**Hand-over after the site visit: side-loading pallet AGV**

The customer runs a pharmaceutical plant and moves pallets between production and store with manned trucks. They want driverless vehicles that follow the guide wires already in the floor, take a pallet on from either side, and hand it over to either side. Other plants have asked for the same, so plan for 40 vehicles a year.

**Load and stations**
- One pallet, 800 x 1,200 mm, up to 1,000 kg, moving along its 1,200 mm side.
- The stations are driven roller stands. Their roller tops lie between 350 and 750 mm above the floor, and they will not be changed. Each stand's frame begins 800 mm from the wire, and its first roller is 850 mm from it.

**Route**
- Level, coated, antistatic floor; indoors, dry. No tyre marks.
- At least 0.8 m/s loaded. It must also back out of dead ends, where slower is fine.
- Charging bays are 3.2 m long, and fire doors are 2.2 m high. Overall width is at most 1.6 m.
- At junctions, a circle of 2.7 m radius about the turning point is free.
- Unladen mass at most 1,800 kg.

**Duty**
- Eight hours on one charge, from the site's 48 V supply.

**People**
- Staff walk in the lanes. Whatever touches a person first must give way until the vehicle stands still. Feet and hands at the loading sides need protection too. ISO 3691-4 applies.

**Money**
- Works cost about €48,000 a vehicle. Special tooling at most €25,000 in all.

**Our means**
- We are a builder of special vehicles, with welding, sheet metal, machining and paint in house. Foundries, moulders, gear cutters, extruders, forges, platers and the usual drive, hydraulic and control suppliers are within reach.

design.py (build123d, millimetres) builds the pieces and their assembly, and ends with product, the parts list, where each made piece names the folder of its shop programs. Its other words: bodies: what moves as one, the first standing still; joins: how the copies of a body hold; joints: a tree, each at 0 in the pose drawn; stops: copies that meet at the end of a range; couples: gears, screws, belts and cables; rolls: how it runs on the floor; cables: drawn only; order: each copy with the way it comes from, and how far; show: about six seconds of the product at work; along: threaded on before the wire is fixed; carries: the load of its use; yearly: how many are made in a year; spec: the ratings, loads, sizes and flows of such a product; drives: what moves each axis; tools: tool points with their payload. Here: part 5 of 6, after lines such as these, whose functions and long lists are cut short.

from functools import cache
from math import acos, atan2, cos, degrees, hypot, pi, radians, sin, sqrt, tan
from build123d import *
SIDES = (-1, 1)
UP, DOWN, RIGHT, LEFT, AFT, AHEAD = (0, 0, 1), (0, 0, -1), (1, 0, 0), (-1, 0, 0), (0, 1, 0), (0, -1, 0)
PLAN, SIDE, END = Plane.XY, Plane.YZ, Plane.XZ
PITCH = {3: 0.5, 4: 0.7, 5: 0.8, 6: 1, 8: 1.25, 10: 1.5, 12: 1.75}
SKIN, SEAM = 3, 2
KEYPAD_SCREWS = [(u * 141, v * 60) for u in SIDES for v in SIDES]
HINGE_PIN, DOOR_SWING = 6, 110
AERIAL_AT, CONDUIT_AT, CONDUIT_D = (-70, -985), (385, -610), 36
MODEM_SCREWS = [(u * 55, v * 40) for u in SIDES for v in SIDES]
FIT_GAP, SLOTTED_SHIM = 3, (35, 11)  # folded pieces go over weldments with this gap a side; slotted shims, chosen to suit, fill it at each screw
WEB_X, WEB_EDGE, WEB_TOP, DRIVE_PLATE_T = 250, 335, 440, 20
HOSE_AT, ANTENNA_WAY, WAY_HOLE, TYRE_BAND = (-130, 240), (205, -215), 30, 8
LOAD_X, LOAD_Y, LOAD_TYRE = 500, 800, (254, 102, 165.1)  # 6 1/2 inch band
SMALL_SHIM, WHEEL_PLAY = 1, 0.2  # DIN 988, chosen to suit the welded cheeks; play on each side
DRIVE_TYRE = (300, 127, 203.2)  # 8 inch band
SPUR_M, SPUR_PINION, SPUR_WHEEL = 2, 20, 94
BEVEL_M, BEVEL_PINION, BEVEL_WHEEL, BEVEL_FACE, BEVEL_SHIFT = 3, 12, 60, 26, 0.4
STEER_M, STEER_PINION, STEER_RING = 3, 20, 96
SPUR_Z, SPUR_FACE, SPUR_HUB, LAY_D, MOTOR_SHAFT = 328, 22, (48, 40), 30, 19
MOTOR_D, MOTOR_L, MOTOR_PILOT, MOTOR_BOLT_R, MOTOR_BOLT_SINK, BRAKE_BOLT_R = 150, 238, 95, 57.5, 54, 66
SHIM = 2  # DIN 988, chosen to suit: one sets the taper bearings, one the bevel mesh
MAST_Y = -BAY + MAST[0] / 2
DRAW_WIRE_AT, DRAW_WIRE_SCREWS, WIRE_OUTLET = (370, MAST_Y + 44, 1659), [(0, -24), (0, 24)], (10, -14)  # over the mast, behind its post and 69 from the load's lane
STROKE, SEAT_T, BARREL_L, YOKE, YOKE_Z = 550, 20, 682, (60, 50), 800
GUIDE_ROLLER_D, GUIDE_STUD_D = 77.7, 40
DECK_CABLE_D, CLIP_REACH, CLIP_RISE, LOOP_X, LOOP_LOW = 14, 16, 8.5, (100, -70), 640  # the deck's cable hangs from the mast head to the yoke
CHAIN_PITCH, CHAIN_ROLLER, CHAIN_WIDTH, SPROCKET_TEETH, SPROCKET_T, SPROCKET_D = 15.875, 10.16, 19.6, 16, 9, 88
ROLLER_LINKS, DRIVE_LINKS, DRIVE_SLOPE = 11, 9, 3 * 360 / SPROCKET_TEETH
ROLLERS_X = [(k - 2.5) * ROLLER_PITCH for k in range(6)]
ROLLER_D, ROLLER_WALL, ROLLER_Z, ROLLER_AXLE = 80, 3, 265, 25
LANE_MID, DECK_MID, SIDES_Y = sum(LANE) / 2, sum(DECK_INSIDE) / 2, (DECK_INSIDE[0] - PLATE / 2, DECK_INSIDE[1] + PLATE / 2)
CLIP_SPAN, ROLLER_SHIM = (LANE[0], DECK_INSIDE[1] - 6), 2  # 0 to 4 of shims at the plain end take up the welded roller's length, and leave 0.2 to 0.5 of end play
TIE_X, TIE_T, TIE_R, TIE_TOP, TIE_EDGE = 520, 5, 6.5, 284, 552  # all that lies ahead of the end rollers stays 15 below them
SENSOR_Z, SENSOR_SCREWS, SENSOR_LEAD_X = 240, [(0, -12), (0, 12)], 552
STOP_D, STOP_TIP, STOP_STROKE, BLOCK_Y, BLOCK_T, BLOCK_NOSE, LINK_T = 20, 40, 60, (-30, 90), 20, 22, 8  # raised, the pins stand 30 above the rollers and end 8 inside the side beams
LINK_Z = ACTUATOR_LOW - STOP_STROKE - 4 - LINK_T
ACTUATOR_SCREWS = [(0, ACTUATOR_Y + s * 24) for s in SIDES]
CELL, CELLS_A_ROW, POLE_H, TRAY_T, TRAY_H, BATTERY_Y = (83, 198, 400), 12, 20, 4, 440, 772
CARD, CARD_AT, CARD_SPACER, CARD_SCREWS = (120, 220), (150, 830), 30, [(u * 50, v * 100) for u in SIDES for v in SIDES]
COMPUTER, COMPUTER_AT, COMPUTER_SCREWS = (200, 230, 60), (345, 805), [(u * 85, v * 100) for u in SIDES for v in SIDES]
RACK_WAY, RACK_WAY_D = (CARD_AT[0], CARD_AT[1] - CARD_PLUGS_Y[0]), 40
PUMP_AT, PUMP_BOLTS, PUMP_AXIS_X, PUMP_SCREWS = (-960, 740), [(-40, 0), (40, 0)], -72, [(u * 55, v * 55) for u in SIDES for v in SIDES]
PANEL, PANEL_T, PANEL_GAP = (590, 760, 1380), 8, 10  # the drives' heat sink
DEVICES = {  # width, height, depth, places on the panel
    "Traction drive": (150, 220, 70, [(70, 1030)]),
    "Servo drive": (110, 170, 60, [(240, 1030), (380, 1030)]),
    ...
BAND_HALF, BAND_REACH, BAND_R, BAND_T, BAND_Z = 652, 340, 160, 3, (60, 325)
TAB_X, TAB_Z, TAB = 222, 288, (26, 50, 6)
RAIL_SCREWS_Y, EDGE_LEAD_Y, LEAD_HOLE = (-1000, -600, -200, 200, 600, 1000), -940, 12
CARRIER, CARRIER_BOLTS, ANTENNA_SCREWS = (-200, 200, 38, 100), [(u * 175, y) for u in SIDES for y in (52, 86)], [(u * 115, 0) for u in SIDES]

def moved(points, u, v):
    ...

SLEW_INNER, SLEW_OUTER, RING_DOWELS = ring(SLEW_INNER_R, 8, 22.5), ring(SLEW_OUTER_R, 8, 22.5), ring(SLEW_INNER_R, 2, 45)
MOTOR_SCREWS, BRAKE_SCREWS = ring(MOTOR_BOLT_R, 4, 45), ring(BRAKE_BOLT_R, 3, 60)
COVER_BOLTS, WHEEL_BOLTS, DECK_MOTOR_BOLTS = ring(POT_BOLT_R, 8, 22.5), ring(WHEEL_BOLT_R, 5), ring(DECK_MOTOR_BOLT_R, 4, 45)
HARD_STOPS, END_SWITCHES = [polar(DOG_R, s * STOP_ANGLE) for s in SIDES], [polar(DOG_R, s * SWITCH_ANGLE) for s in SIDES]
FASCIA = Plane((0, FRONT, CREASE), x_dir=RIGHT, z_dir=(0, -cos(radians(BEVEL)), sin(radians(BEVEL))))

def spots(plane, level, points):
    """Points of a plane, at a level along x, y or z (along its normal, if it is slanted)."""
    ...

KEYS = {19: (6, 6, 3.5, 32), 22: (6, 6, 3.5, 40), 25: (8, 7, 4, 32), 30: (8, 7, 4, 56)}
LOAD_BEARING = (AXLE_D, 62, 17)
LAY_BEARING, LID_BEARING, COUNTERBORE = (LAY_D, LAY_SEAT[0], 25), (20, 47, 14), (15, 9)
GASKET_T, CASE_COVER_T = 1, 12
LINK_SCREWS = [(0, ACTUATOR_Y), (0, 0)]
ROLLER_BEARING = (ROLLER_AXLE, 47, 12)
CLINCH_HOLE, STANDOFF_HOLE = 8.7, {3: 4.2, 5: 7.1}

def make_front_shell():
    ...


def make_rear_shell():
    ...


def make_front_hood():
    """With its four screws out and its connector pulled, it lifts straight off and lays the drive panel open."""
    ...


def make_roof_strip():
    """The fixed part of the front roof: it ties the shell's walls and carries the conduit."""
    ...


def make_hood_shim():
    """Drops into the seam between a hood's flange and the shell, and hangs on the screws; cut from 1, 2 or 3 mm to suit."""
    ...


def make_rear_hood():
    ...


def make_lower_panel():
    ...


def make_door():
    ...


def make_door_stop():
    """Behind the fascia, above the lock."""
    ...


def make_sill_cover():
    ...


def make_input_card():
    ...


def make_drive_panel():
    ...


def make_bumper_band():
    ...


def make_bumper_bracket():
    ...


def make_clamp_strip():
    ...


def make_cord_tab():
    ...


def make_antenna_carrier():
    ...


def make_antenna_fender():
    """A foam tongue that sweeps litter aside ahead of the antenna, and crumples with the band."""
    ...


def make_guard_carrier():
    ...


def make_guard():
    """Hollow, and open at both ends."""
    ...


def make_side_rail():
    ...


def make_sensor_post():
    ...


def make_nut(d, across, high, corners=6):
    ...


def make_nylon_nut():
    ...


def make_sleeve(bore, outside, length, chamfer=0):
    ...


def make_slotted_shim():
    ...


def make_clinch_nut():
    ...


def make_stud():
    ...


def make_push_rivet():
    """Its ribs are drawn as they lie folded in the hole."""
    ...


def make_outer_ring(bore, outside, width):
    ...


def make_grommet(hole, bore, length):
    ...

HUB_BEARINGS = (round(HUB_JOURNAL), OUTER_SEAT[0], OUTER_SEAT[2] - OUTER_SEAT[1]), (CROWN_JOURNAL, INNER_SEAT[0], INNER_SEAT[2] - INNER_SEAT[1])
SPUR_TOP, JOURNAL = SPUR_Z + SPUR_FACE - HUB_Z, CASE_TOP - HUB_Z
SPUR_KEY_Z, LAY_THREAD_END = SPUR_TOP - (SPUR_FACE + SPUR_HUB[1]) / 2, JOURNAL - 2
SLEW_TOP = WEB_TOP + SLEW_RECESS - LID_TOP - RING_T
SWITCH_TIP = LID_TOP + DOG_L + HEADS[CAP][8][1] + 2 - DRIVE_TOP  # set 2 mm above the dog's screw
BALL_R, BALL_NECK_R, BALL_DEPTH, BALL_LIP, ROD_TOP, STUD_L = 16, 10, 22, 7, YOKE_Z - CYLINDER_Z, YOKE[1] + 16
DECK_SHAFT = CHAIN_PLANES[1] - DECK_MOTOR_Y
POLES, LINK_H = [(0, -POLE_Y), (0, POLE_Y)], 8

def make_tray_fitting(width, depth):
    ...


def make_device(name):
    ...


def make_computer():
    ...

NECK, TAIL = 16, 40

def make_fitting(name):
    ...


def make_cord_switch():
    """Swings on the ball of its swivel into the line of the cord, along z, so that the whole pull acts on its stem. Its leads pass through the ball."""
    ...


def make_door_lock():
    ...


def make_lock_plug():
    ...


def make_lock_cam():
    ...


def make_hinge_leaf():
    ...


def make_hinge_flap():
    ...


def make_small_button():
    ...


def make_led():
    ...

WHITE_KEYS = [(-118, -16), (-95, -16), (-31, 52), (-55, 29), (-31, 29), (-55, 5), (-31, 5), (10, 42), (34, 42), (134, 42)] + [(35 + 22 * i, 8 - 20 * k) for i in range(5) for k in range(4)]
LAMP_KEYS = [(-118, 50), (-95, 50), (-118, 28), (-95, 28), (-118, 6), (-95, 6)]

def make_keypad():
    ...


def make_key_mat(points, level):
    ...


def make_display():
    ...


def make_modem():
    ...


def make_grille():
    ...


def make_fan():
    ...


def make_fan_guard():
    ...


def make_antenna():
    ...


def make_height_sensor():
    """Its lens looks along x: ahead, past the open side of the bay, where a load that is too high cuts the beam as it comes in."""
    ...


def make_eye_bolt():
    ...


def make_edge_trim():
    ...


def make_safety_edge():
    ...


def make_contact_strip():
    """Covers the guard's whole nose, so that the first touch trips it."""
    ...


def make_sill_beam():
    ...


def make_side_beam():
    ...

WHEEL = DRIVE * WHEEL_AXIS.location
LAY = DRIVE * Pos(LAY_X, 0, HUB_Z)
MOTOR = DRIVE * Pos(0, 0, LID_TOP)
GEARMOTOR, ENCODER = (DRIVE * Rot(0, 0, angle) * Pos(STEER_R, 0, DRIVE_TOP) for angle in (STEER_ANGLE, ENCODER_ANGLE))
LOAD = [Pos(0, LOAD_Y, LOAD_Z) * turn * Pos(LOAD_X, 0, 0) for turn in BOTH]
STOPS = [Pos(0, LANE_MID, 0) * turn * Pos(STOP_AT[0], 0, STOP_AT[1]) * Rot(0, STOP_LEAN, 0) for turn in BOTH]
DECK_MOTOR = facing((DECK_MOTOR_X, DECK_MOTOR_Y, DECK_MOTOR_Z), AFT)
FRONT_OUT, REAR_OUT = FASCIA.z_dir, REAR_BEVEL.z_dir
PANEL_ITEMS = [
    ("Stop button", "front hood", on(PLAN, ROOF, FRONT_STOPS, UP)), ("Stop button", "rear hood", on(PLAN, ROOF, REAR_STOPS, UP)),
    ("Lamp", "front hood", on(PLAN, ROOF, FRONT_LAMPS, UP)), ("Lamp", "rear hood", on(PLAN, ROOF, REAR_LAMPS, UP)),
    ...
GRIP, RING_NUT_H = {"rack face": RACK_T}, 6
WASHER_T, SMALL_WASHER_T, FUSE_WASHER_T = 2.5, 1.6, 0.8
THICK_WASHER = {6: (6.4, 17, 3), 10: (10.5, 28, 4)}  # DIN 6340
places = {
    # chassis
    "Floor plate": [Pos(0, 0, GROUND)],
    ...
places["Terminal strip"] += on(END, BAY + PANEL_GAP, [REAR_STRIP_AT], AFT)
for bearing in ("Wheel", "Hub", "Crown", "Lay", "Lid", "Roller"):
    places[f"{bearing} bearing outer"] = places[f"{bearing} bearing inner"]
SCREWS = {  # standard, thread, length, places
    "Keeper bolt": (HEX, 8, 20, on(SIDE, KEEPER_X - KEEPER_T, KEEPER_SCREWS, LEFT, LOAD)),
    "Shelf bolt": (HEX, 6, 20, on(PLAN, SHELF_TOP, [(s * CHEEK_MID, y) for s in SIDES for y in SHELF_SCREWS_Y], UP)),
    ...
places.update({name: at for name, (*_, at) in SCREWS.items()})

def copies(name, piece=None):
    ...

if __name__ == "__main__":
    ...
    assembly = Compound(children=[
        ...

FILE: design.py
        *copies("Input card", make_input_card()),  # Input card
        *copies("Computer", make_computer()),  # Computer
        *copies("Rack button", make_small_button()),  # Rack button
        *copies("Status LED", make_led()),  # Status LED
        *copies("Drive panel", make_drive_panel()),  # Drive panel
        *copies("Panel standoff", make_sleeve(5, STANDOFF_HOLE[5], PANEL_GAP)),  # Panel standoff
        *copies("Traction drive", make_device("Traction drive")),  # Traction drive
        *copies("Servo drive", make_device("Servo drive")),  # Servo drive
        *copies("Pump drive", make_device("Pump drive")),  # Pump drive
        *copies("Safety relay", make_device("Safety relay")),  # Safety relay
        *copies("Edge monitor", make_device("Edge monitor")),  # Edge monitor
        *copies("Converter", make_device("Converter")),  # Converter
        *copies("Contactor", make_device("Contactor")),  # Contactor
        *copies("Fuse block", make_device("Fuse block")),  # Fuse block
        *copies("Precharge unit", make_device("Precharge unit")),  # Precharge unit
        *copies("Terminal strip", make_device("Terminal strip")),  # Terminal strip
        *copies("Horn", make_device("Horn")),  # Horn
        *copies("Front shell", make_front_shell()),  # Front shell
        *copies("Roof strip", make_roof_strip()),  # Roof strip
        *copies("Rear shell", make_rear_shell()),  # Rear shell
        *copies("Front hood", make_front_hood()),  # Front hood
        *copies("Rear hood", make_rear_hood()),  # Rear hood
        *copies("Lower panel", make_lower_panel()),  # Lower panel
        *copies("Sill cover", make_sill_cover()),  # Sill cover
        *copies("Shell shim", make_slotted_shim()),  # Shell shim
        *copies("Rail shim", make_slotted_shim()),  # Rail shim
        *copies("Hood shim", make_hood_shim()),  # Hood shim
        *copies("Shell washer", make_sleeve(*THICK_WASHER[10])),  # Shell washer
        *copies("Hood washer", make_sleeve(*THICK_WASHER[6])),  # Hood washer
        *copies("Hood connector", make_tray_fitting(44, 80)),  # Hood connector
        *copies("Clinch nut", make_clinch_nut()),  # Clinch nut
        *copies("Panel washer", make_sleeve(10.5, 30, WASHER_T)),  # Panel washer
        *copies("Small grommet", make_grommet(LEAD_HOLE, 7, 2 * SKIN)),  # Small grommet
        *copies("Conduit grommet", make_grommet(CONDUIT_D + 4, CONDUIT_D + 0.4, 12)),  # Conduit grommet
        *copies("Door", make_door()),  # Door
        *copies("Door stop", make_door_stop()),  # Door stop
        *copies("Hinge leaf", make_hinge_leaf()),  # Hinge leaf
        *copies("Hinge flap", make_hinge_flap()),  # Hinge flap
        *copies("Lock plug", make_lock_plug()),  # Lock plug
        *copies("Lock cam", make_lock_cam()),  # Lock cam
        *copies("Keypad", make_keypad()),  # Keypad
        *copies("Key mat", make_key_mat(WHITE_KEYS, 4.5)),  # Key mat
        *copies("Lamp keys", make_key_mat(LAMP_KEYS, 6.5)),  # Lamp keys
        *copies("Display", make_display()),  # Display
        *copies("Modem", make_modem()),  # Modem
        *copies("Grille", make_grille()),  # Grille
        *copies("Fan", make_fan()),  # Fan
        *copies("Fan guard", make_fan_guard()),  # Fan guard
        *copies("Stop button", make_fitting("Stop button")),  # Stop button
        *copies("Lamp", make_fitting("Lamp")),  # Lamp
        *copies("Radio aerial", make_fitting("Radio aerial")),  # Radio aerial
        *copies("Push button", make_fitting("Push button")),  # Push button
        *copies("Key switch", make_fitting("Key switch")),  # Key switch
        *copies("Door lock", make_door_lock()),  # Door lock
        *copies("Rack plug", make_fitting("Rack plug")),  # Rack plug
        *copies("Cord swivel", make_fitting("Cord swivel")),  # Cord swivel
        *copies("Cord switch", make_cord_switch()),  # Cord switch
        *copies("Ring nut", make_nut(22, 28, RING_NUT_H, 8)),  # Ring nut
        *copies("Bumper band", make_bumper_band()),  # Bumper band
        *copies("Bumper bracket", make_bumper_bracket()),  # Bumper bracket
        *copies("Clamp strip", make_clamp_strip()),  # Clamp strip
        *copies("Edge trim", make_edge_trim()),  # Edge trim
        *copies("Cord tab", make_cord_tab()),  # Cord tab
        *copies("Eye bolt", make_eye_bolt()),  # Eye bolt
        *copies("Antenna carrier", make_antenna_carrier()),  # Antenna carrier
        *copies("Antenna fender", make_antenna_fender()),  # Antenna fender
        *copies("Antenna", make_antenna()),  # Antenna
        *copies("Carrier washer", make_sleeve(6.4, 18, SMALL_WASHER_T)),  # Carrier washer
        *copies("Guard carrier", make_guard_carrier()),  # Guard carrier
        *copies("Guard", make_guard()),  # Guard
        *copies("Contact strip", make_contact_strip()),  # Contact strip
        *copies("Guard stud", make_stud()),  # Guard stud
        *copies("Guard rivet", make_push_rivet()),  # Guard rivet
        *copies("Nut", make_nylon_nut()),  # Nut
        *copies("Side rail", make_side_rail()),  # Side rail
        *copies("Safety edge", make_safety_edge()),  # Safety edge
        *copies("Side beam", make_side_beam()),  # Side beam
        *copies("Sill beam", make_sill_beam()),  # Sill beam
        *copies("Sensor post", make_sensor_post()),  # Sensor post
        *copies("Height sensor", make_height_sensor()),  # Height sensor
        *copies("Wheel bearing outer", make_outer_ring(*LOAD_BEARING)),  # Wheel bearing outer
        *copies("Hub bearing outer", make_outer_ring(*HUB_BEARINGS[0])),  # Hub bearing outer
        *copies("Crown bearing outer", make_outer_ring(*HUB_BEARINGS[1])),  # Crown bearing outer
        *copies("Lay bearing outer", make_outer_ring(*LAY_BEARING)),  # Lay bearing outer
        *copies("Lid bearing outer", make_outer_ring(*LID_BEARING)),  # Lid bearing outer
        *copies("Roller bearing outer", make_outer_ring(*ROLLER_BEARING)),  # Roller bearing outer
        *copies("Keeper bolt"),  # Keeper bolt
        *copies("Shelf bolt"),  # Shelf bolt
        *copies("Wheel bolt"),  # Wheel bolt
        *copies("Crown bolt"),  # Crown bolt
        *copies("Cover bolt"),  # Cover bolt
        *copies("Lid screw"),  # Lid screw
        *copies("Motor screw"),  # Motor screw
        *copies("Brake screw"),  # Brake screw
        *copies("Dog screw"),  # Dog screw
        *copies("Stop screw"),  # Stop screw
        *copies("Inner race screw"),  # Inner race screw
        *copies("Outer race screw"),  # Outer race screw
        *copies("Drive bolt"),  # Drive bolt
        *copies("Gearmotor screw"),  # Gearmotor screw
        *copies("Encoder screw"),  # Encoder screw
        *copies("Pinion set screw"),  # Pinion set screw
        *copies("Hub set screw"),  # Hub set screw
        *copies("Cylinder bolt"),  # Cylinder bolt
        *copies("Head screw"),  # Head screw
        *copies("Post bolt"),  # Post bolt
        *copies("Draw wire screw"),  # Draw wire screw
        *copies("Pump bolt"),  # Pump bolt
        *copies("Pump screw"),  # Pump screw
        *copies("Clip screw"),  # Clip screw
        *copies("Axle screw"),  # Axle screw
        *copies("Deck motor screw"),  # Deck motor screw
        *copies("Chain guard screw"),  # Chain guard screw
        *copies("Guide screw"),  # Guide screw
        *copies("Cover screw"),  # Cover screw
        *copies("Sensor screw"),  # Sensor screw
        *copies("Actuator screw"),  # Actuator screw
        *copies("Link screw"),  # Link screw
        *copies("Tray bolt"),  # Tray bolt
        *copies("Pole bolt"),  # Pole bolt
        *copies("Fuse screw"),  # Fuse screw
        *copies("Bay bolt"),  # Bay bolt
        *copies("Relay panel screw"),  # Relay panel screw
        *copies("Relay board screw"),  # Relay board screw
        *copies("Isolator screw"),  # Isolator screw
        *copies("Rack screw"),  # Rack screw
        *copies("Rack face screw"),  # Rack face screw
        *copies("Rack back screw"),  # Rack back screw
        *copies("Card post screw"),  # Card post screw
        *copies("Card screw"),  # Card screw
        *copies("Panel screw"),  # Panel screw
        *copies("Device screw"),  # Device screw
        *copies("Junction screw"),  # Junction screw
        *copies("Shell screw"),  # Shell screw
        *copies("Hood screw"),  # Hood screw
        *copies("Connector screw"),  # Connector screw
        *copies("Lower panel screw"),  # Lower panel screw
        *copies("Rear hood screw"),  # Rear hood screw
        *copies("Hinge screw"),  # Hinge screw
        *copies("Keypad screw"),  # Keypad screw
        *copies("Modem screw"),  # Modem screw
        *copies("Grille screw"),  # Grille screw
        *copies("Fan screw"),  # Fan screw
        *copies("Bracket bolt"),  # Bracket bolt
        *copies("Band screw"),  # Band screw
        *copies("Carrier screw"),  # Carrier screw
        *copies("Antenna screw"),  # Antenna screw
        *copies("Rail screw"),  # Rail screw
        *copies("Sill beam screw"),  # Sill beam screw
        *copies("Side beam screw"),  # Side beam screw
        *copies("Sensor post screw"),  # Sensor post screw
        *copies("Height sensor screw"),  # Height sensor screw
    ])

# ---------------------------------------------------------------- the product

def every(*names):
    return [f"{name}-{k + 1}" for name in names for k in range(len(places[name]))]


def share(name, k, parts):
    """The k-th of equal shares of a piece's copies."""
    count = len(places[name]) // parts
    return every(name)[k * count:(k + 1) * count]


def shares(names, k, parts):
    return [copy for name in names for copy in share(name, k, parts)]


def put(names, way, travel):
    return {"put": [names] if isinstance(names, str) else names, "from": list(way), "travel": travel}


def each(names, way, travel):
    return [put(name, way, travel) for name in names]


def group(name, *steps):
    return {"group": name, "steps": [{"put": [steps[0]] if isinstance(steps[0], str) else steps[0]}, *steps[1:]]}


def drive_in(names, travel=0):
    """Screws, nuts and fittings go in against their own z (along it, with a negative travel); those that come the same way share a step."""
    ways = {}
    for copy in names:
        name, _, k = copy.rpartition("-")
        way = Plane(places[name][int(k) - 1]).z_dir * (-1 if travel < 0 else 1)
        ways.setdefault((tuple(round(v, 5) for v in way), abs(travel) or SCREWS[name][2] + 5), []).append(copy)
    return [put(some, way, far) for (way, far), some in ways.items()]


def fittings(sheet):
    """The buttons, lamps and switches of one sheet, and their ring nuts."""
    listed = [(name, where) for name, where, at in PANEL_ITEMS for _ in at]
    items = [f"{name}-{[n for n, _ in listed[:k + 1]].count(name)}" for k, (name, where) in enumerate(listed) if where == sheet]
    return items, [f"Ring nut-{k + 1}" for k, (_, where) in enumerate(listed) if where == sheet]


def fit(sheet):
    items, nuts = fittings(sheet)
    switches = [item.replace("swivel", "switch") for item in items if item.startswith("Cord swivel")]  # each comes with its swivel, and these go in last
    steps = drive_in(items, TAIL + 5)
    steps[-1]["put"] += switches
    return steps + drive_in(nuts, -TAIL)


def thread(d, start, end, male=False, pitch=None):
    return {"male": male, "d": d, "pitch": pitch or PITCH[d], "from": list(start), "to": list(end)}


def threads(d, points, plane, start, end):
    return [thread(d, a, b) for a, b in zip(spots(plane, start, points), spots(plane, end, points))]


def bought(what, finish, grams=None, threaded=None, **more):
    return {"bought": what, "finish": finish, **({"grams": grams} if grams else {}), **({"threads": threaded} if threaded else {}), **more}


YELLOW, TEAL, DARK, BLACK, GREY = "#f4cc08 paint", "#1f5f70 paint", "#34352f paint", "black paint", "#b9b6ab paint"
ZINC, STEEL, ALUMINIUM, PLASTIC = "zinc steel", "steel", "aluminium", "black plastic"
S235, S355, DC01, C45, CASE_STEEL = "mild steel S235", "structural steel S355", "steel DC01", "steel C45", "case-hardening steel 16MnCr5"
MADE = [
    (S235, YELLOW, "Floor plate, Side plate, End plate, Front bulkhead, Rear bulkhead, Drive web, Wheel cheek, Duct, Mast brace, Cylinder seat, Battery shelf, Drive plate, Bay sill, Bay beam, Bay post, Rack rail, Partition, Cord tab"),
    (DC01, YELLOW, "Front shell, Rear shell, Front hood, Rear hood, Lower panel, Door, Door stop, Sill cover, Roof strip"),
    (S355, DARK, "Mast rail"),
    (S235, DARK, "Mast head, Encoder post, Tray, Tray wall, Tray foot, Case lid, Case cover"),
    (S235, DARK, "Relay panel"),
    ("aluminium 5052-H32", DARK, "Drive panel"),
    (DC01, TEAL, "Chain guard"),
    (S355, TEAL, "Carriage arm, Yoke, Deck side"),
    (S235, TEAL, "End tie, Stop gusset, Motor plate, Stop block"),
    (S235, ZINC, "Keeper, Stop link, Sensor cover, Front guide, Rear guide, Bumper bracket, Clamp strip, Roller tube, Roller axle, Hood shim"),
    (S355, ZINC, "Roller disc, Roller sprocket"),
    (DC01, GREY, "Guard carrier"),
    (S355, GREY, "Sensor post"),
    (C45, STEEL, "Wheel hub, Rim, Wheel pin, Crown washer, Lay spacer, Bearing spacer, Ring gear"),
    (C45, ZINC, "Wheel spacer, Stop dog, Stop pin"),
    ("alloy steel 42CrMo4", STEEL, "Wheel shaft"),
    (CASE_STEEL, STEEL, "Motor pinion, Spur wheel, Steering pinion"),
    ("ductile iron", DARK, "Gear case"),
    ("rubber NBR", "black rubber", "Cover gasket"),
    ("acetal (POM)", "white plastic", "Encoder pinion"),
    ("acetal (POM)", PLASTIC, "Antenna carrier"),
    ("phosphor bronze", "bronze", "Stop bush"),
    ("aluminium 5052-H32", "#85847b paint", "Rack case"),
    ("aluminium 5052-H32", "#d3d2c8 paint", "Rack face"),
    ("aluminium 6063-T6", ALUMINIUM, "Side rail"),
    ("PC", "#26201e plastic", "Bumper band"),
    ("PP", "grey plastic", "Side packing, End packing"),
    ("foam", "#121212 plastic", "Guard, Antenna fender"),
    ("FR4", "green plastic", "Relay board, Input card"),
]
PLANNED_THREADS = {"Drive plate": [thread(12, (*p, 0), (*p, DRIVE_PLATE_T), pitch=1) for p in END_SWITCHES]}

NECK_THREAD = [thread(22, (0, 0, 0), (0, 0, -NECK), True, 1.5)]
TRACTION_MOTOR = "permanent-magnet motor 48 V 900 W 1500 rpm with encoder, flange for through bolts"
# In reverse, braking unloads the drive wheel, so the traction drive holds that way to 0.6 m/s: 230 mm with the cords' trip travel, of the 258 that a shin has at the band's very corner.
# Above 5 degrees of steering it holds to 0.15 m/s both ways, so that a swing ends within the 47 mm that the safety edges can fold.
BRAKE = "spring-applied brake 24 V 40 W 46 N m with hand release lever and varistor"
BEVEL_SET = f"bevel gear set {BEVEL_PINION}:{BEVEL_WHEEL} module {BEVEL_M}, hardened and lapped, splined bore"
SLEWING_RING = "four-point slewing ring bearing 170 x 300 x 41, sealed, with centring diameters"
STEERING_MOTOR = "servo gearmotor 48 V 300 W with planetary reducer 70:1"
ANGLE_ENCODER = "absolute multi-turn encoder 58 mm 24 V with CAN bus"
LIFT_CYLINDER = f"single-acting hydraulic cylinder 40 x {STROKE}, 160 bar, with hose-break valve and a ball joint at each end"
COMBINED_ROLLER = f"combined mast roller bearing {GUIDE_ROLLER_D}, axial roller on an eccentric, weld stud {GUIDE_STUD_D} with distance ring"
POWER_PACK = "hydraulic power pack 48 V 2 kW 7.5 l/min with 140 bar relief valve, check valve and proportional 24 V lowering seat valve"
DECK_GEARMOTOR = "geared DC motor 48 V 370 W, planetary 60:1, with holding brake"
STOP_ACTUATOR = f"linear actuator 24 V 200 N, stroke {STOP_STROKE}, with driver and end switches"
TERMINAL = "operator terminal 24 V with display and keys"
CORD_SWITCH = "in-line slack-cord safety switch 24 V on a ball swivel, with spring and cord adjuster, two break contacts that open under 10 N"
PRESS_ON = "press-on tyre {} x {} x {}, antistatic polyurethane on a steel band"
HINGE = f"torque hinge 46 x 46, 1.5 N m, with a stop at {DOOR_SWING} degrees"
LOCK = "quarter-turn lock with spring detent and cranked cam; its key is captive when turned, and pulls the door open"
BEARING_NAMES = {"Wheel": "ball bearing 6305-2RS", "Hub": "taper roller bearing 32009", "Crown": "taper roller bearing 32008", "Lay": "sealed spherical roller bearing 30 x 62 x 25", "Lid": "ball bearing 6204-2RS",
                 "Roller": "ball bearing 6005-2RS"}
BOUGHT = {
    **{name: bought(f"{kind} M{d}x{length}", ZINC) for name, (kind, d, length, _) in SCREWS.items()},

    **{name: bought(f"{SCREWS[name][0]} M{SCREWS[name][1]}x{SCREWS[name][2]}", "blackened steel") for name in ("Shell screw", "Hood screw", "Lower panel screw", "Rear hood screw", "Head screw", "Rack face screw", "Card post screw")},
    **{f"{name} bearing {race}": bought(what, STEEL) for name, what in BEARING_NAMES.items() for race in ("inner", "outer")},
    **{name: bought("parallel key DIN 6885 A {0} x {1} x {3}".format(*KEYS[shaft]), STEEL) for name, shaft in (("Gear key", 25), ("Spur key", LAY_D), ("Motor key", MOTOR_SHAFT), ("Steering key", 22))},
    "Load tyre": bought(PRESS_ON.format(*LOAD_TYRE), "#8a5a2c rubber", 3000, material="TPU"), "Load tyre band": bought(PRESS_ON.format(*LOAD_TYRE), STEEL, 3500),
    "Drive tyre": bought(PRESS_ON.format(*DRIVE_TYRE), "#8a5a2c rubber", 4800, material="TPU"), "Drive tyre band": bought(PRESS_ON.format(*DRIVE_TYRE), STEEL, 5300),
    **{f"{size} grommet": bought(f"rubber grommet for a {hole} mm hole, {size.lower()}", "black rubber", material="rubber EPDM")
       for size, hole in (("Large", WAY_HOLE), ("Rail", LEAD_HOLE), ("Sill", LEAD_HOLE), ("Small", LEAD_HOLE), ("Conduit", CONDUIT_D + 4), ("Rack", RACK_WAY_D))},
    "Contact strip": bought("safety contact strip switch 24 V, 90 wide, trips at 15 N, self-adhesive, with 8k2 end resistor", PLASTIC, 300), "Carrier washer": bought("large washer DIN 9021 M6", ZINC),
    "Motor washer": bought("ISO7089 M8", ZINC), "Axle washer": bought("ISO7089 M6", ZINC), "Shim": bought(f"shim ring DIN 988 40 x 50 x {SHIM}", STEEL),
    "Small shim": bought(f"shim ring DIN 988 25 x 35 x {SMALL_SHIM}", STEEL), "Cable clip": bought(f"cable clip, P form, for {DECK_CABLE_D} mm", ZINC, 8),
    "Pinion shim": bought(f"shim ring DIN 988 30 x 42 x {SMALL_SHIM}", STEEL),
    "Circlip": bought("circlip DIN 472 62 x 2", "blackened steel", 11, material="spring steel"),
    "Axle clip": bought("circlip DIN 471 25 x 1.2", "blackened steel", 2, material="spring steel"),
    "Roller shim": bought(f"shim rings 25 x 32, a pack of {ROLLER_SHIM} chosen to suit", STEEL),
    "Weld nut": bought("ISO4032 M10", YELLOW), "Pole bolt": bought("insulated pole screw M10x20", PLASTIC, 25, [thread(10, (0, 0, 0), (0, 0, -20), True)], material="steel"),
    "Lid dowel": bought("ISO2338 8x24", STEEL), "Ring dowel": bought("ISO2338 8x24", STEEL), "Drive dowel": bought("ISO2338 8x28", STEEL),
    "Oil plug": bought("screw plug DIN 910 M12x1.5 with bonded sealing ring", ZINC, 15, [thread(12, (0, 0, 0), (0, 0, -CASE_COVER_T), True, 1.5)]),
    "Breather": bought("filler and breather plug M12x1.5", "brass", 25, [thread(12, (0, 0, 0), (0, 0, -CASE_COVER_T), True, 1.5)]),
    "Shaft seal": bought("radial shaft seal 55 x 80 x 8", "black rubber", 25, material="rubber NBR"),
    "Crown wheel": bought(BEVEL_SET, STEEL, 2900),
    "Bevel pinion": bought(BEVEL_SET, STEEL, 900, [thread(LAY_D, (0, 0, LAY_THREAD_END), (0, 0, SPUR_TOP - 3), True, 1.5)]),
    "Lock nut": bought("self-locking shaft nut M30x1.5", STEEL, 40, [thread(LAY_D, (0, 0, 0), (0, 0, 7), False, 1.5)]),
    "Traction stator": bought(TRACTION_MOTOR, BLACK, 12000, threads(6, BRAKE_SCREWS, PLAN, MOTOR_L, MOTOR_L - 18)),
    "Traction rotor": bought(TRACTION_MOTOR, STEEL, 5000),
    "Brake": bought(BRAKE, DARK, 5200), "Brake disc": bought(BRAKE, STEEL, 400),
    "Slewing inner": bought(SLEWING_RING, STEEL, 5300), "Slewing outer": bought(SLEWING_RING, STEEL, 7400, threads(12, SLEW_OUTER, PLAN, SLEW_TOP, 2)),
    "Steering gearmotor": bought(STEERING_MOTOR, BLACK, 4800), "Steering output": bought(STEERING_MOTOR, STEEL, 450),
    "Steering encoder": bought(ANGLE_ENCODER, ALUMINIUM, 400), "Encoder shaft": bought(ANGLE_ENCODER, STEEL, 60),
    "Proximity switch": bought("inductive proximity switch M12x1 24 V", "chrome", 30, [thread(12, (0, 0, SWITCH_TIP), (0, 0, 26), True, 1)]),
    "Sensor nut": bought("ISO4035 M12x1", ZINC), "Nut": bought("ISO7040 M6", ZINC), "Clinch nut": bought("CLINCH M6", ZINC), "Guard stud": bought("STUD M6x16", ZINC),
    "Board standoff": bought("STANDOFF M3x10", ZINC), "Panel standoff": bought(f"STANDOFF M5x{PANEL_GAP}", ZINC),
    "Rack spacer": bought("hexagon spacer M4 x 130", ZINC, 50, [thread(4, (0, 0, 0), (0, 0, 10)), thread(4, (0, 0, 130), (0, 0, 120))]),
    "Card spacer": bought(f"hexagon spacer M3 x {CARD_SPACER}", "brass", 5, [thread(3, (0, 0, 0), (0, 0, 10)), thread(3, (0, 0, CARD_SPACER), (0, 0, CARD_SPACER - 10))]),
    "Panel washer": bought("large washer DIN 9021 M10", "blackened steel"), "Fuse washer": bought("ISO7089 M4", ZINC),
    **{f"{name} washer": bought(f"thick hardened washer DIN 6340 M{d}", "blackened steel") for name, d in (("Shell", 10), ("Head", 10), ("Hood", 6))},
    **dict.fromkeys(("Shell shim", "Rail shim", "Head shim"), bought("slotted shims {0} x {0}, slot {1}, a pack of {2} chosen to suit".format(*SLOTTED_SHIM, FIT_GAP), ZINC, 22)),
    "Hood connector": bought("industrial connector, 40 poles and one coaxial, socket with keyed plug and lever", "#6f706a plastic", 450),
    "Cylinder foot": bought(LIFT_CYLINDER, BLACK, 1200), "Cylinder barrel": bought(LIFT_CYLINDER, BLACK, 6300), "Plunger": bought(LIFT_CYLINDER, "chrome", 6500),
    "Rod socket": bought(LIFT_CYLINDER, ZINC, 350, [thread(12, (0, 0, ROD_TOP + STUD_L - 30), (0, 0, ROD_TOP + STUD_L), True)]), "Yoke nut": bought("ISO4032 M12", ZINC),
    "Guide stud": bought(COMBINED_ROLLER, STEEL, 480), "Guide cap": bought(COMBINED_ROLLER, STEEL, 120), "Guide roller": bought(COMBINED_ROLLER, STEEL, 500),
    "Height encoder": bought("wire-draw encoder 24 V 2000 mm", PLASTIC, 900, threads(5, DRAW_WIRE_SCREWS, END, 0, -12)),
    "Pump manifold": bought(POWER_PACK, ALUMINIUM, 4500, threads(10, PUMP_BOLTS, SIDE, 0, -22) + [t for s in SIDES for t in threads(6, moved(PUMP_SCREWS, PUMP_AXIS_X, 0), PLAN, s * 40, s * 26)]),
    "Pump motor": bought(POWER_PACK, BLACK, 8000), "Oil tank": bought(POWER_PACK, PLASTIC, 2400),
    "Stop actuator": bought(STOP_ACTUATOR, DARK, 600, threads(5, ACTUATOR_SCREWS, PLAN, -BLOCK_T, -BLOCK_T - 14)),
    "Actuator rod": bought(STOP_ACTUATOR, "chrome", 90, threads(6, LINK_SCREWS[:1], PLAN, LINK_Z + LINK_T, LINK_Z + LINK_T + 14)),
    **{name: bought(what, PLASTIC, 120, threads(4, moved(SENSOR_SCREWS, 0, SENSOR_Z), SIDE, TIE_X + TIE_T, TIE_X + TIE_T + 10))
       for name, what in (("Station link", "optical data coupler 24 V"), ("Photocell", "diffuse photocell sensor 24 V"))},
    "Roller chain": bought(f"roller chain 10B-1, {2 * ROLLER_LINKS + SPROCKET_TEETH} links", "blackened steel", 570),
    "Drive chain": bought(f"roller chain 10B-1, {2 * DRIVE_LINKS + SPROCKET_TEETH} links", "blackened steel", 510),
    "Motor sprocket": bought(f"sprocket 10B-1, {SPROCKET_TEETH} teeth, bore 25 with keyway", STEEL, 520, [thread(6, (-22.5, 0, -16), (-12.5, 0, -16))]),
    "Deck gearmotor": bought(DECK_GEARMOTOR, TEAL, 9500, threads(8, DECK_MOTOR_BOLTS, PLAN, 0, -16)), "Deck output": bought(DECK_GEARMOTOR, STEEL, 500),
    "Cell": bought("lead-acid traction cell 2 V 320 Ah, 4 PzS 320, with float filling plug", "#55575a plastic", 17000, threads(10, POLES, PLAN, CELL[2] + POLE_H, CELL[2] + 3)),
    "Cell link": bought("insulated cell connector 35 mm2", "black rubber", 70, material="copper"), "Cable lug": bought("fully insulated end terminal 35 mm2 M10, moulded onto its lead", "black rubber", 45, material="copper"),
    "Battery plug": bought("battery connector pair 175 A", "#2b57a8 plastic", 350), "Main fuse": bought("fuse holder with 125 A fuse 80 V", PLASTIC, 250),
    "Charging socket": bought("charging socket 48 V 80 A, touch-proof, with two pilot and two auxiliary contacts", "#2b57a8 plastic", 200),
    "Water coupling": bought("self-closing quick coupling for battery water, on a flange", "grey plastic", 40), "Fuse block": bought("fuse block 80 V with a 30 A, a 10 A and a 6 A fuse", PLASTIC, 250),
    "Isolator": bought("battery main switch 48 V 250 A", "red plastic", 300),
    "Computer": bought("vehicle controller 24 V 25 W with CAN bus and wire guidance", ALUMINIUM, 2200, threads(4, COMPUTER_SCREWS, PLAN, 0, 10)),
    "Rack button": bought("push button 12 mm 24 V", PLASTIC, 8, [thread(12, (0, 0, 0), (0, 0, -20), True, 1)]), "Status LED": bought("LED 5", "green plastic"),
    "Traction drive": bought("motor controller 48 V 80 A with safe torque off, contactor and brake outputs", DARK, 2400), "Servo drive": bought("motor controller 48 V 25 A with safe torque off", DARK, 900),
    "Pump drive": bought("pump motor controller 48 V 80 A with safe torque off and proportional valve output", DARK, 1100),
    "Safety relay": bought("configurable safety relay 24 V, PL e: eight two-channel inputs with test pulses, monitored reset, feedback loop, safe outputs in two groups", "#e3c52a plastic", 400),
    "Edge monitor": bought("safety edge monitor 24 V, PL d: four 8k2 inputs, two guided outputs", "#e3c52a plastic", 300),
    "Precharge unit": bought("precharge relay 48 V 10 A with mirror contact, coil 24 V, and resistor 10 ohm 50 W", ALUMINIUM, 180),
    "Converter": bought("DC/DC converter 48 V to 24 V 300 W, fused", DARK, 1100), "Contactor": bought("contactor 48 V 125 A with mirror contact, coil 24 V with varistor", PLASTIC, 650),
    "Terminal strip": bought("terminal strip with plug-in and fuse terminals on 35 mm rail", "grey plastic", 900), "Horn": bought("horn and travel beeper 24 V 3 W", PLASTIC, 150),
    "Junction box": bought("junction box IP65 with terminals and glands", "grey plastic", 400),
    "Hinge leaf": bought(HINGE, "#5c5327 paint", 30), "Hinge flap": bought(HINGE, "#5c5327 paint", 30),
    "Door lock": bought(LOCK, "blackened steel", 40, NECK_THREAD), "Lock plug": bought(LOCK, "blackened steel", 20), "Lock cam": bought(LOCK, ZINC, 40),
    "Keypad": bought(TERMINAL, "#45453f plastic", 900, threads(3, KEYPAD_SCREWS, PLAN, 0, 6.5)), "Key mat": bought(TERMINAL, "white plastic", 60),
    "Lamp keys": bought(TERMINAL, "red plastic", 10), "Display": bought(TERMINAL, "#56632c plastic", 20),
    "Modem": bought("radio modem 24 V 5 W", "#c9c4b6 plastic", 900, threads(4, MODEM_SCREWS, PLAN, 0, 10)),
    "Grille": bought("vent grille 150 x 150", PLASTIC, 110), "Fan": bought("fan 120 mm 24 V 4 W, brushless, with run signal", PLASTIC, 190), "Fan guard": bought("wire finger guard 120", "chrome", 40),
    **{name: bought(what, finish, grams, NECK_THREAD) for name, what, finish, grams in (
        ("Stop button", "emergency stop button 22 mm, two break contacts", "red plastic", 90), ("Lamp", "flashing lamp 24 V 3 W", "#f0701c plastic", 110),
        ("Radio aerial", "radio aerial, dome", "white plastic", 90), ("Push button", "push button 22 mm 24 V", "#3a1612 plastic", 40),
        ("Key switch", "key switch 22 mm 24 V", "blackened steel", 90),
        ("Rack plug", "round connector 19 poles, socket with keyed plug", "#8d8b80 plastic", 80),
        ("Cord swivel", CORD_SWITCH, "brass", 50))},
    "Cord switch": bought(CORD_SWITCH, "#d8c48a plastic", 30),
    "Ring nut": bought("ring nut M22x1.5", PLASTIC, 5, [thread(22, (0, 0, 0), (0, 0, RING_NUT_H), False, 1.5)]),
    "Edge trim": bought("edge trim, U profile 9 x 12", "black rubber", 180, material="rubber EPDM"),
    "Eye bolt": bought("eye bolt M6", ZINC, 15, [thread(6, (0, 0, 0), (0, 0, -BAND_T - TAB[2]), True)]),
    "Antenna": bought("wire guidance antenna 24 V with CAN bus, potted", PLASTIC, 900, threads(6, ANTENNA_SCREWS, PLAN, 0, 14)),
    "Safety edge": bought("safety edge 24 V, rubber profile 44 x 60, with 8k2 end resistor", "#4c4e50 rubber", 2600, material="rubber EPDM"),
    "Guard rivet": bought("ribbed push rivet 4 x 14", "grey plastic", 1, material="PA6"),
    "Side beam": bought("safety light barrier sensor 24 V, sender or receiver, in a slim block with its lead at the back", PLASTIC, 20),
    "Sill beam": bought("safety light barrier sensor 24 V, sender or receiver, in a metal block", "#e3c52a paint", 40),
    "Height sensor": bought("load height photocell sensor 24 V, reach 1500 mm", "#1d2440 plastic", 60),
}

HANDS, OUTWARD = ("left", "right"), (LEFT, RIGHT)
ROLLERS = range(len(ROLLERS_X))

BODIES = {
    "chassis": ["Floor plate-1"],
    "steering": every("Gear case", "Case lid", "Lid dowel", "Cover gasket", "Case cover", "Oil plug", "Breather", "Shaft seal", "Circlip", "Hub bearing outer", "Crown bearing outer", "Lay bearing outer", "Lid bearing outer", "Traction stator",
                      "Brake", "Ring gear", "Ring dowel", "Slewing inner", "Cover bolt", "Lid screw", "Motor screw", "Brake screw", "Dog screw", "Inner race screw") + ["Stop dog-1"],
    "drive wheel": every("Wheel shaft", "Rim", "Drive tyre", "Drive tyre band", "Hub bearing inner", "Crown bearing inner", "Crown wheel", "Shim", "Crown washer", "Wheel bolt", "Crown bolt"),
    "layshaft": every("Bevel pinion", "Lay bearing inner", "Lay spacer", "Spur wheel", "Lock nut", "Lid bearing inner") + ["Spur key-1", "Pinion shim-1"],
    "rotor": every("Traction rotor", "Motor pinion", "Motor key", "Brake disc", "Pinion set screw"),
    "steering pinion": every("Steering output", "Steering pinion", "Steering key") + ["Hub set screw-1"],
    "encoder pinion": every("Encoder shaft", "Encoder pinion") + ["Hub set screw-2"],
    **{f"{hand} wheel": shares(("Wheel hub", "Load tyre", "Load tyre band", "Wheel bearing outer"), k, 2) for k, hand in enumerate(HANDS)},
    "carriage": every("Plunger", "Rod socket", "Carriage arm", "Yoke", "Yoke nut", "Guide stud", "Guide cap", "Deck side", "End tie", "Motor plate", "Stop block", "Stop bush", "Stop actuator", "Sensor cover", "Station link", "Photocell", "Front guide",
                      "Rear guide", "Roller axle", "Roller bearing inner", "Axle clip", "Roller shim", "Roller chain", "Drive chain", "Deck gearmotor", "Axle screw", "Deck motor screw", "Guide screw", "Cover screw", "Sensor screw", "Actuator screw",
                      "Junction box", "Junction screw", "Stop gusset", "Chain guard", "Chain guard screw", "Motor washer", "Axle washer")
    + every("Cable clip")[1:] + every("Clip screw")[1:] + ["Clinch nut-9", "Eye bolt-5", "Large grommet-7"],
    **{f"mast roller {k + 1}": [copy] for k, copy in enumerate(every("Guide roller"))},
    "deck sprocket": every("Deck output", "Motor sprocket") + ["Gear key-1", "Hub set screw-3"],
    **{f"roller {k + 1}": shares(("Roller tube", "Roller disc", "Roller sprocket", "Roller bearing outer"), k, len(ROLLERS)) for k in ROLLERS},
    **{f"{hand} stop": shares(("Stop pin", "Stop link", "Actuator rod", "Link screw"), k, 2) for k, hand in enumerate(HANDS)},
    "door": every("Door", "Hinge flap", "Door lock") + share("Hinge screw", 1, 2) + fittings("door")[1],
    "latch": every("Lock plug", "Lock cam"),
}


def joint(name, parent, child, at, axis, kind="hinge", **more):
    return {"name": name, "type": kind, "on": parent, "moves": child, "at": list(at.position if isinstance(at, Location) else at), "axis": list(axis), **more}


JOINTS = [
    joint("steer", "chassis", "steering", MOTOR, UP, range=[-90, 90]),
    joint("traction", "steering", "drive wheel", WHEEL, RIGHT),
    joint("layshaft", "steering", "layshaft", LAY * Pos(0, 0, SPUR_TOP), UP),
    joint("rotor", "steering", "rotor", MOTOR, UP),
    joint("steering pinion", "chassis", "steering pinion", GEARMOTOR, UP),
    joint("encoder pinion", "chassis", "encoder pinion", ENCODER, UP),
    *[joint(f"{hand} wheel", "chassis", f"{hand} wheel", at, RIGHT) for hand, at in zip(HANDS, LOAD)],
    joint("lift", "chassis", "carriage", (0, MAST_Y, YOKE_Z), UP, "slide", range=[0, STROKE]),
    *[joint(f"mast roller {k + 1}", "carriage", f"mast roller {k + 1}", at * Pos(0, 0, 20), RIGHT) for k, at in enumerate(places["Guide roller"])],
    joint("deck", "carriage", "deck sprocket", DECK_MOTOR, AFT),
    *[joint(f"roller {k + 1}", "carriage", f"roller {k + 1}", (x, DECK_MID, ROLLER_Z), AFT) for k, x in enumerate(ROLLERS_X)],
    *[joint(f"{hand} stop", "carriage", f"{hand} stop", at, Plane(at).z_dir, "slide", range=[0, STOP_STROKE]) for hand, at in zip(HANDS, STOPS)],
    joint("door", "chassis", "door", places["Hinge leaf"][0] * Pos(0, 0, HINGE_PIN), -FASCIA.y_dir, range=[0, DOOR_SWING], after={"latch": 90}, holds_by=["Hinge leaf-1", "Hinge flap-1"]),
    joint("latch", "door", "latch", places["Door lock"][0], -FRONT_OUT, range=[0, 90], holds_by=["Door lock-1", "Lock plug-1"]),
]

COUPLES = [
    {"follows": "layshaft", "drive": "traction", "ratio": -BEVEL_WHEEL / BEVEL_PINION, "between": ["Bevel pinion-1", "Crown wheel-1"]},
    {"follows": "rotor", "drive": "layshaft", "ratio": -SPUR_WHEEL / SPUR_PINION, "between": ["Motor pinion-1", "Spur wheel-1"]},
    {"follows": "steering pinion", "drive": "steer", "ratio": -STEER_RING / STEER_PINION, "between": ["Steering pinion-1", "Ring gear-1"]},
    {"follows": "encoder pinion", "drive": "steer", "ratio": -STEER_RING / STEER_PINION, "between": ["Encoder pinion-1", "Ring gear-1"]},
    {"follows": f"roller {len(ROLLERS)}", "drive": "deck", "between": [every("Roller sprocket")[-1], "Motor sprocket-1"], "belt": "Drive chain-1"},
    *[{"follows": f"roller {k + 1}", "drive": f"roller {k + 2}", "between": every("Roller sprocket")[k:k + 2], "belt": f"Roller chain-{k + 1}"} for k in ROLLERS[-2::-1]],
    *[{"follows": f"mast roller {k + 1}", "drive": "lift", "between": [roller, f"Mast rail-{k // 2 + 1}"], "friction": True} for k, roller in enumerate(every("Guide roller"))],
]


def joined(how, names, others):
    """Each copy with its share of the others."""
    return [[name, others[k * len(others) // len(names)], how] for k, name in enumerate(names)]


JOINS = [
    # MAG fillet welds
    *joined("weld", every("Side plate", "End plate", "Front bulkhead", "Rear bulkhead", "Drive web", "Wheel cheek", "Duct", "Mast rail", "Cylinder seat"), ["Floor plate-1"]),
    *joined("weld", every("Side plate", "Drive web", "Mast rail"), ["Front bulkhead-1"]), *joined("weld", every("Side plate", "Wheel cheek"), ["Rear bulkhead-1"]),
    *joined("weld", every("Side plate", "Drive web"), ["End plate-1"]), *joined("weld", every("Side plate", "Wheel cheek"), ["End plate-2"]),
    *joined("weld", every("Mast brace"), every("Mast rail")), *joined("weld", every("Mast brace"), every("Side plate")), *joined("weld", every("Mast brace"), ["Floor plate-1"]),
    *[[arm, other, "weld"] for arm in every("Carriage arm") for other in every("Yoke", "Deck side")], *joined("weld", every("Guide stud"), every("Carriage arm")),
    *joined("weld", every("Stop gusset"), every("Carriage arm")), *joined("weld", every("Stop gusset"), every("End tie")),
    *[[tie, side, "weld"] for tie in every("End tie") for side in every("Deck side")],
    *joined("weld", every("Stop block"), every("End tie")), ["Motor plate-1", "Carriage arm-2", "weld"], ["Motor plate-1", "End tie-2", "weld"],
    *joined("weld", every("Roller disc", "Roller sprocket"), 2 * every("Roller tube")),
    *joined("weld", every("Tray wall", "Tray foot"), ["Tray-1"]), *joined("weld", every("Weld nut"), ["Battery shelf-1"]), ["Door stop-1", "Front hood-1", "weld"], ["Roof strip-1", "Front shell-1", "weld"],
    *[[post, beam, "weld"] for post in every("Bay post") for beam in every("Bay sill", "Bay beam")],
    *[[rail, post, "weld"] for rail in every("Rack rail") for post in every("Bay post")[1:]], ["Partition-1", "Bay post-1", "weld"],
    # press fits
    *joined("press", every("Load tyre band"), every("Wheel hub")), *joined("press", every("Wheel bearing outer"), every("Wheel hub")), ["Drive tyre band-1", "Rim-1", "press"],
    *joined("press", every("Shaft seal", "Hub bearing outer", "Crown bearing outer", "Lid dowel"), ["Gear case-1"]), *joined("press", every("Drive dowel"), every("Drive web")),
    *joined("press", every("Roller bearing outer")[0::2], every("Roller disc")), *joined("press", every("Roller bearing outer")[1::2], every("Roller sprocket")), *joined("press", every("Ring dowel"), ["Case lid-1"]),
    ["Hub bearing inner-1", "Wheel shaft-1", "press"], *joined("press", every("Lay bearing inner", "Lid bearing inner"), ["Bevel pinion-1"]),
    *joined("press", every("Stop bush"), every("Stop block")), *joined("press", every("Clinch nut"), 4 * ["Front hood-1"] + 4 * ["Rear hood-1"] + ["Front guide-1"]),
    *joined("press", every("Board standoff"), ["Relay panel-1"]), *joined("press", every("Panel standoff")[:6], ["Front shell-1"]), *joined("press", every("Panel standoff")[6:], ["Rear shell-1"]),
    *joined("press", every("Guard stud"), every("Guard carrier")), *joined("press", every("Guard rivet"), every("Guard carrier")),
    *joined("press", every("Large grommet"), 3 * ["Front bulkhead-1"] + 2 * ["Rear bulkhead-1"] + ["Drive plate-1", "Carriage arm-2"]), *joined("press", every("Rail grommet"), every("Side plate")),
    *joined("press", every("Sill grommet"), every("Front bulkhead", "Rear bulkhead")),
    *joined("press", every("Small grommet"), every("Front shell", "Rear shell")), ["Conduit grommet-1", "Roof strip-1", "press"], ["Rack grommet-1", "Rack case-1", "press"],
    # glued, bonded, clipped on, or standing in the tray
    *joined("glue", every("Status LED"), ["Rack face-1"]), *joined("glue", every("Contact strip"), every("Guard")), *joined("glue", every("Antenna fender"), ["Floor plate-1"]),
    *joined("glue", every("Load tyre", "Drive tyre"), every("Load tyre band", "Drive tyre band")),  # their maker casts each tread onto its band
    *joined("glue", every("Guard"), every("Guard carrier")), *joined("clamp", every("Edge trim"), every("Bumper band")), *joined("snap", every("Safety edge"), every("Side rail")),
    ["Circlip-1", "Gear case-1", "snap"], *joined("snap", every("Axle clip"), every("Roller axle")), *joined("rests", every("Cell", "Side packing"), ["Tray-1"]),
    *[[sheet, wall, "rests"] for sheet in every("End packing") for wall in every("Tray wall")],
    # thread locker on the screws that turn or are driven to and fro
    *joined("glue", every("Crown bolt", "Wheel bolt"), ["Wheel shaft-1"]), *joined("glue", every("Motor screw"), ["Case lid-1"]), ["Yoke nut-1", "Rod socket-1", "glue"],
    *joined("glue", every("Pinion set screw", "Hub set screw")[:2], every("Motor pinion", "Steering pinion")), ["Hub set screw-3", "Motor sprocket-1", "glue"],
    *joined("glue", every("Inner race screw"), ["Case lid-1"]), *joined("glue", every("Outer race screw"), ["Slewing outer-1"]), *joined("glue", every("Drive bolt"), every("Drive web")),
    *joined("glue", every("Link screw"), ["Actuator rod-1", "Stop pin-1", "Actuator rod-2", "Stop pin-2"]),
]


def load_wheel_steps(k):
    hand, out, back = HANDS[k], OUTWARD[k], OUTWARD[1 - k]
    inner, outer, spacers = (share(name, k, 2) for name in ("Wheel bearing inner", "Wheel bearing outer", "Wheel spacer"))
    return [group(f"{hand} wheel", f"Wheel hub-{k + 1}", put(shares(("Load tyre", "Load tyre band"), k, 2), out, 110), put([inner[0], outer[0]], back, 25), put(f"Bearing spacer-{k + 1}", out, 100), put([inner[1], outer[1]], out, 25)),
            put(f"@{hand} wheel", UP, 300), put(spacers, UP, 200), put(every("Small shim")[2 * k:2 * k + 2], UP, 200), put(f"Wheel pin-{k + 1}", back, 180), put(f"Keeper-{k + 1}", UP, 150), *drive_in(share("Keeper bolt", k, 2))]


def roller_steps(k):
    n = len(ROLLERS)
    inner, outer, clips = (share(name, k, n) for name in ("Roller bearing inner", "Roller bearing outer", "Axle clip"))
    return [group(f"roller {k + 1}", f"Roller tube-{k + 1}", put(f"Roller disc-{k + 1}", AHEAD, 20), put(f"Roller sprocket-{k + 1}", AFT, 20), put([inner[0], outer[0]], AHEAD, 20), put([inner[1], outer[1]], AFT, 20),
                  put(f"Roller axle-{k + 1}", AFT, 950), put(f"Roller shim-{k + 1}", AHEAD, 25), put(clips[0], AHEAD, 25), put(clips[1], AFT, 25)),
            put(f"@roller {k + 1}", UP, 800), *drive_in(share("Axle washer", k, n), 5), *drive_in(share("Axle screw", k, n))]


def hood_steps(k):
    return [put(share("Hood shim", k, 2), UP, 105), *drive_in(share("Hood washer", k, 2), 10), *drive_in(share("Hood screw", k, 2))]


def bumper_steps(k):
    way, back = (AHEAD, AFT)[k], (AFT, AHEAD)[k]
    trims, strips, washers = (share(name, k, 2) for name in ("Edge trim", "Clamp strip", "Carrier washer"))
    return [group(f"antenna {k + 1}", f"Antenna carrier-{k + 1}", put(f"Antenna-{k + 1}", UP, 20), put(washers[4:], DOWN, 5), *drive_in(share("Antenna screw", k, 2))),
            put(f"@antenna {k + 1}", DOWN, 45), put(washers[:4], DOWN, 5), *drive_in(share("Carrier screw", k, 2)), put(f"Antenna fender-{k + 1}", DOWN, 10),
            put(share("Bumper bracket", k, 2), way, 70), *drive_in(share("Bracket bolt", k, 2)),
            group(f"bumper {k + 1}", f"Bumper band-{k + 1}", put(trims[0], DOWN, 20), put(trims[1], UP, 20), put(share("Cord tab", k, 2), way, 10), put(every("Eye bolt")[2 * k:2 * k + 2], back, 15)),
            put(f"@bumper {k + 1}", way, 350), put(strips[0], OUTWARD[k], 10), put(strips[1], OUTWARD[1 - k], 10), *drive_in(share("Band screw", k, 2))]


ORDER = [
    # the welded chassis, on trestles
    {"put": ["Floor plate-1"]}, put(every("Front bulkhead", "Rear bulkhead"), UP, 50), put(every("Drive web", "Wheel cheek", "Duct", "Mast rail", "Cylinder seat"), UP, 450),
    put(every("Mast brace"), AFT, 100), put("Side plate-1", LEFT, 50), put("Side plate-2", RIGHT, 50), put("End plate-1", AHEAD, 50), put("End plate-2", AFT, 50), put(every("Drive dowel"), UP, 20),
    *drive_in(every("Large grommet")[:5] + every("Sill grommet"), 15),
    *load_wheel_steps(0), *load_wheel_steps(1), group("shelf", "Battery shelf-1", *drive_in(every("Weld nut"), 10)), put("@shelf", UP, 250), *drive_in(every("Shelf bolt")),
    # the drive unit, on a bench
    group("layshaft", "Bevel pinion-1", put("Pinion shim-1", UP, 140), put(every("Lay bearing inner", "Lay bearing outer"), UP, 140), put("Lay spacer-1", UP, 120), put("Spur key-1", RIGHT, 15)),
    group("motor", every("Traction stator", "Traction rotor"), *drive_in(every("Motor key"), 10), put("Motor pinion-1", DOWN, 50), *drive_in(every("Pinion set screw"))),
    group("drive plate", "Drive plate-1", put(every("Slewing inner", "Slewing outer"), DOWN, 20), *drive_in(every("Outer race screw")),
          put(every("Steering gearmotor", "Steering output"), UP, 90), put(every("Steering encoder", "Encoder shaft"), UP, 80), *drive_in(every("Gearmotor screw", "Encoder screw")),
          *drive_in(["Steering key-1"], 5), put(every("Steering pinion", "Encoder pinion"), DOWN, 60), *drive_in(every("Hub set screw")[:2]),
          put(every("Stop dog")[1:], DOWN, 20), *drive_in(every("Stop screw")), put(every("Proximity switch"), UP, 30), put(every("Sensor nut")[:2], UP, 50), put("Large grommet-6", UP, 15)),
    group("drive wheel", "Rim-1", put(every("Drive tyre", "Drive tyre band"), RIGHT, 135)),
    group("drive", "Gear case-1", put(every("Hub bearing inner", "Hub bearing outer"), LEFT, 40), put("Shaft seal-1", LEFT, 15), put("Wheel shaft-1", LEFT, 170),
          put("Shim-1", RIGHT, 80), put(every("Crown bearing inner", "Crown bearing outer"), RIGHT, 80), put("Shim-2", RIGHT, 60), put("@layshaft", UP, 160),
          put("Circlip-1", UP, 110), put("Spur wheel-1", UP, 95), put("Lock nut-1", UP, 35), put(every("Lid bearing inner", "Lid bearing outer"), UP, 20),
          put("Crown wheel-1", RIGHT, 60), put("Crown washer-1", RIGHT, 25), *drive_in(every("Crown bolt")), put("Cover gasket-1", RIGHT, 10), put("Case cover-1", RIGHT, 10), *drive_in(every("Cover bolt")),
          put(every("Oil plug", "Breather"), RIGHT, 15), put(every("Lid dowel"), UP, 20), put("Case lid-1", UP, 25), *drive_in(every("Lid screw")), put("Stop dog-1", UP, 20), *drive_in(every("Dog screw")),
          put(every("Ring dowel"), UP, 20), put("Ring gear-1", UP, 20), put("@drive plate", UP, 70), *drive_in(every("Inner race screw")),
          put("@motor", UP, 140), *drive_in(every("Motor screw")), put(every("Brake", "Brake disc"), UP, 50), *drive_in(every("Brake screw")), put("@drive wheel", LEFT, 130), *drive_in(every("Wheel bolt"))),
    put("@drive", UP, 480), *drive_in(every("Drive bolt")),
    # lift and deck
    put(every("Cylinder foot", "Cylinder barrel", "Plunger", "Rod socket"), UP, 50), *drive_in(every("Cylinder bolt")),
    group("carriage", "Yoke-1", put("Carriage arm-1", LEFT, 20), put("Carriage arm-2", RIGHT, 20), put(every("Deck side"), UP, 30), put(every("End tie"), UP, 150), put(every("Stop gusset"), UP, 130), put("Motor plate-1", DOWN, 150),
          put("Stop block-1", LEFT, 40), put("Stop block-2", RIGHT, 40), *drive_in(every("Guide stud"), 25), *drive_in(every("Stop bush"), 50), *drive_in(every("Stop actuator", "Actuator rod"), -100),
          *[put(shares(names, k, 2), OUTWARD[k], 40) for k in range(2) for names in (("Guide roller", "Guide cap"), ("Photocell", "Station link"))],
          *drive_in(every("Actuator screw", "Sensor screw")), *drive_in(every("Stop pin"), 200), *drive_in(every("Stop link"), -15), *drive_in(every("Link screw")),
          *drive_in(every("Cable clip")[1:] + ["Large grommet-7"], 15), *drive_in(every("Clip screw")[1:]),
          put("Junction box-1", RIGHT, 15), *drive_in(every("Junction screw")), {"put": every("Deck gearmotor", "Deck output"), "path": [[0, -DECK_SHAFT - 7, 0], [0, 0, -150]]}, *drive_in(every("Motor washer"), 5), *drive_in(every("Deck motor screw")), *drive_in(["Gear key-1"], 10), put("Motor sprocket-1", AFT, 40), *drive_in(["Hub set screw-3"]),
          *[step for k in ROLLERS for step in roller_steps(k)], *[{"put": [chain], "in_place": "threaded"} for chain in every("Roller chain", "Drive chain")],
          put("Chain guard-1", AFT, 70), *drive_in(every("Chain guard screw")), group("front guide", "Front guide-1", put("Clinch nut-9", DOWN, 10), put("Eye bolt-5", UP, 15)),
          put("@front guide", UP, 130), put(every("Rear guide", "Sensor cover"), UP, 130), *drive_in(every("Guide screw", "Cover screw"))),
    put("@carriage", UP, 1500), put("Yoke nut-1", UP, 20),
    # battery
    group("battery", "Tray-1", put("Tray wall-1", AHEAD, 20), put("Tray wall-2", AFT, 20), put("Tray foot-1", LEFT, 20), put("Tray foot-2", RIGHT, 20),
          put(every("Battery plug", "Main fuse", "Charging socket", "Water coupling"), AFT, 20), *drive_in(every("Fuse washer"), 5), *drive_in(every("Fuse screw")), *each(every("Cell", "Side packing", "End packing"), UP, 520), put(every("Cell link", "Cable lug"), UP, 100), *drive_in(every("Pole bolt"))),
    put("@battery", UP, 300), *drive_in(every("Tray bolt")),
    # equipment bay
    group("relay panel", "Relay panel-1", put(every("Board standoff"), AFT, 15), put("Relay board-1", AHEAD, 15), put("Isolator-1", AHEAD, 45), *drive_in(every("Relay board screw", "Isolator screw"))),
    group("rack", "Rack face-1", put(every("Card spacer", "Rack spacer", "Status LED"), AFT, 15), *drive_in(every("Card post screw", "Rack face screw")), *fit("rack face"),
          put(every("Rack button"), AHEAD, 25), put(every("Sensor nut")[2:], AFT, 25), put("Input card-1", AFT, 110), *drive_in(every("Card screw")),
          group("rack case", "Rack case-1", put("Rack grommet-1", AFT, 10), put("Computer-1", AHEAD, 150), *drive_in(every("Rack back screw")[4:])), put("@rack case", AFT, 150), *drive_in(every("Rack back screw")[:4])),
    group("power pack", "Pump manifold-1", put("Pump motor-1", UP, 20), put("Oil tank-1", DOWN, 20), *drive_in(every("Pump screw"))),
    group("bay frame", "Bay sill-1", put(every("Bay post"), UP, 20), put(every("Rack rail"), AHEAD, 40), put("Bay beam-1", UP, 20), put("Partition-1", LEFT, 20),
          put("@relay panel", AFT, 60), *drive_in(every("Relay panel screw")), put("@power pack", LEFT, 20), *drive_in(every("Pump bolt")),
          put("Hood connector-1", RIGHT, 20), *drive_in(every("Connector screw"))),
    put("@bay frame", AHEAD, 300), *drive_in(every("Bay bolt"), 45), put("@rack", AHEAD, 160), *drive_in(every("Rack screw")),
    # shells
    group("drive panel", "Drive panel-1", put([unit for unit in every(*DEVICES) if unit != "Terminal strip-2"], AHEAD, 20), *drive_in(every("Device screw")[:-2])),
    *[group(f"{hand} guard", f"Guard carrier-{k + 1}", put(share("Guard stud", k, 2), AHEAD, 20), put(f"Guard-{k + 1}", AHEAD, 50), put(f"Contact strip-{k + 1}", AHEAD, 10),
            *drive_in(share("Guard rivet", k, 2), 16)) for k, hand in enumerate(HANDS)],
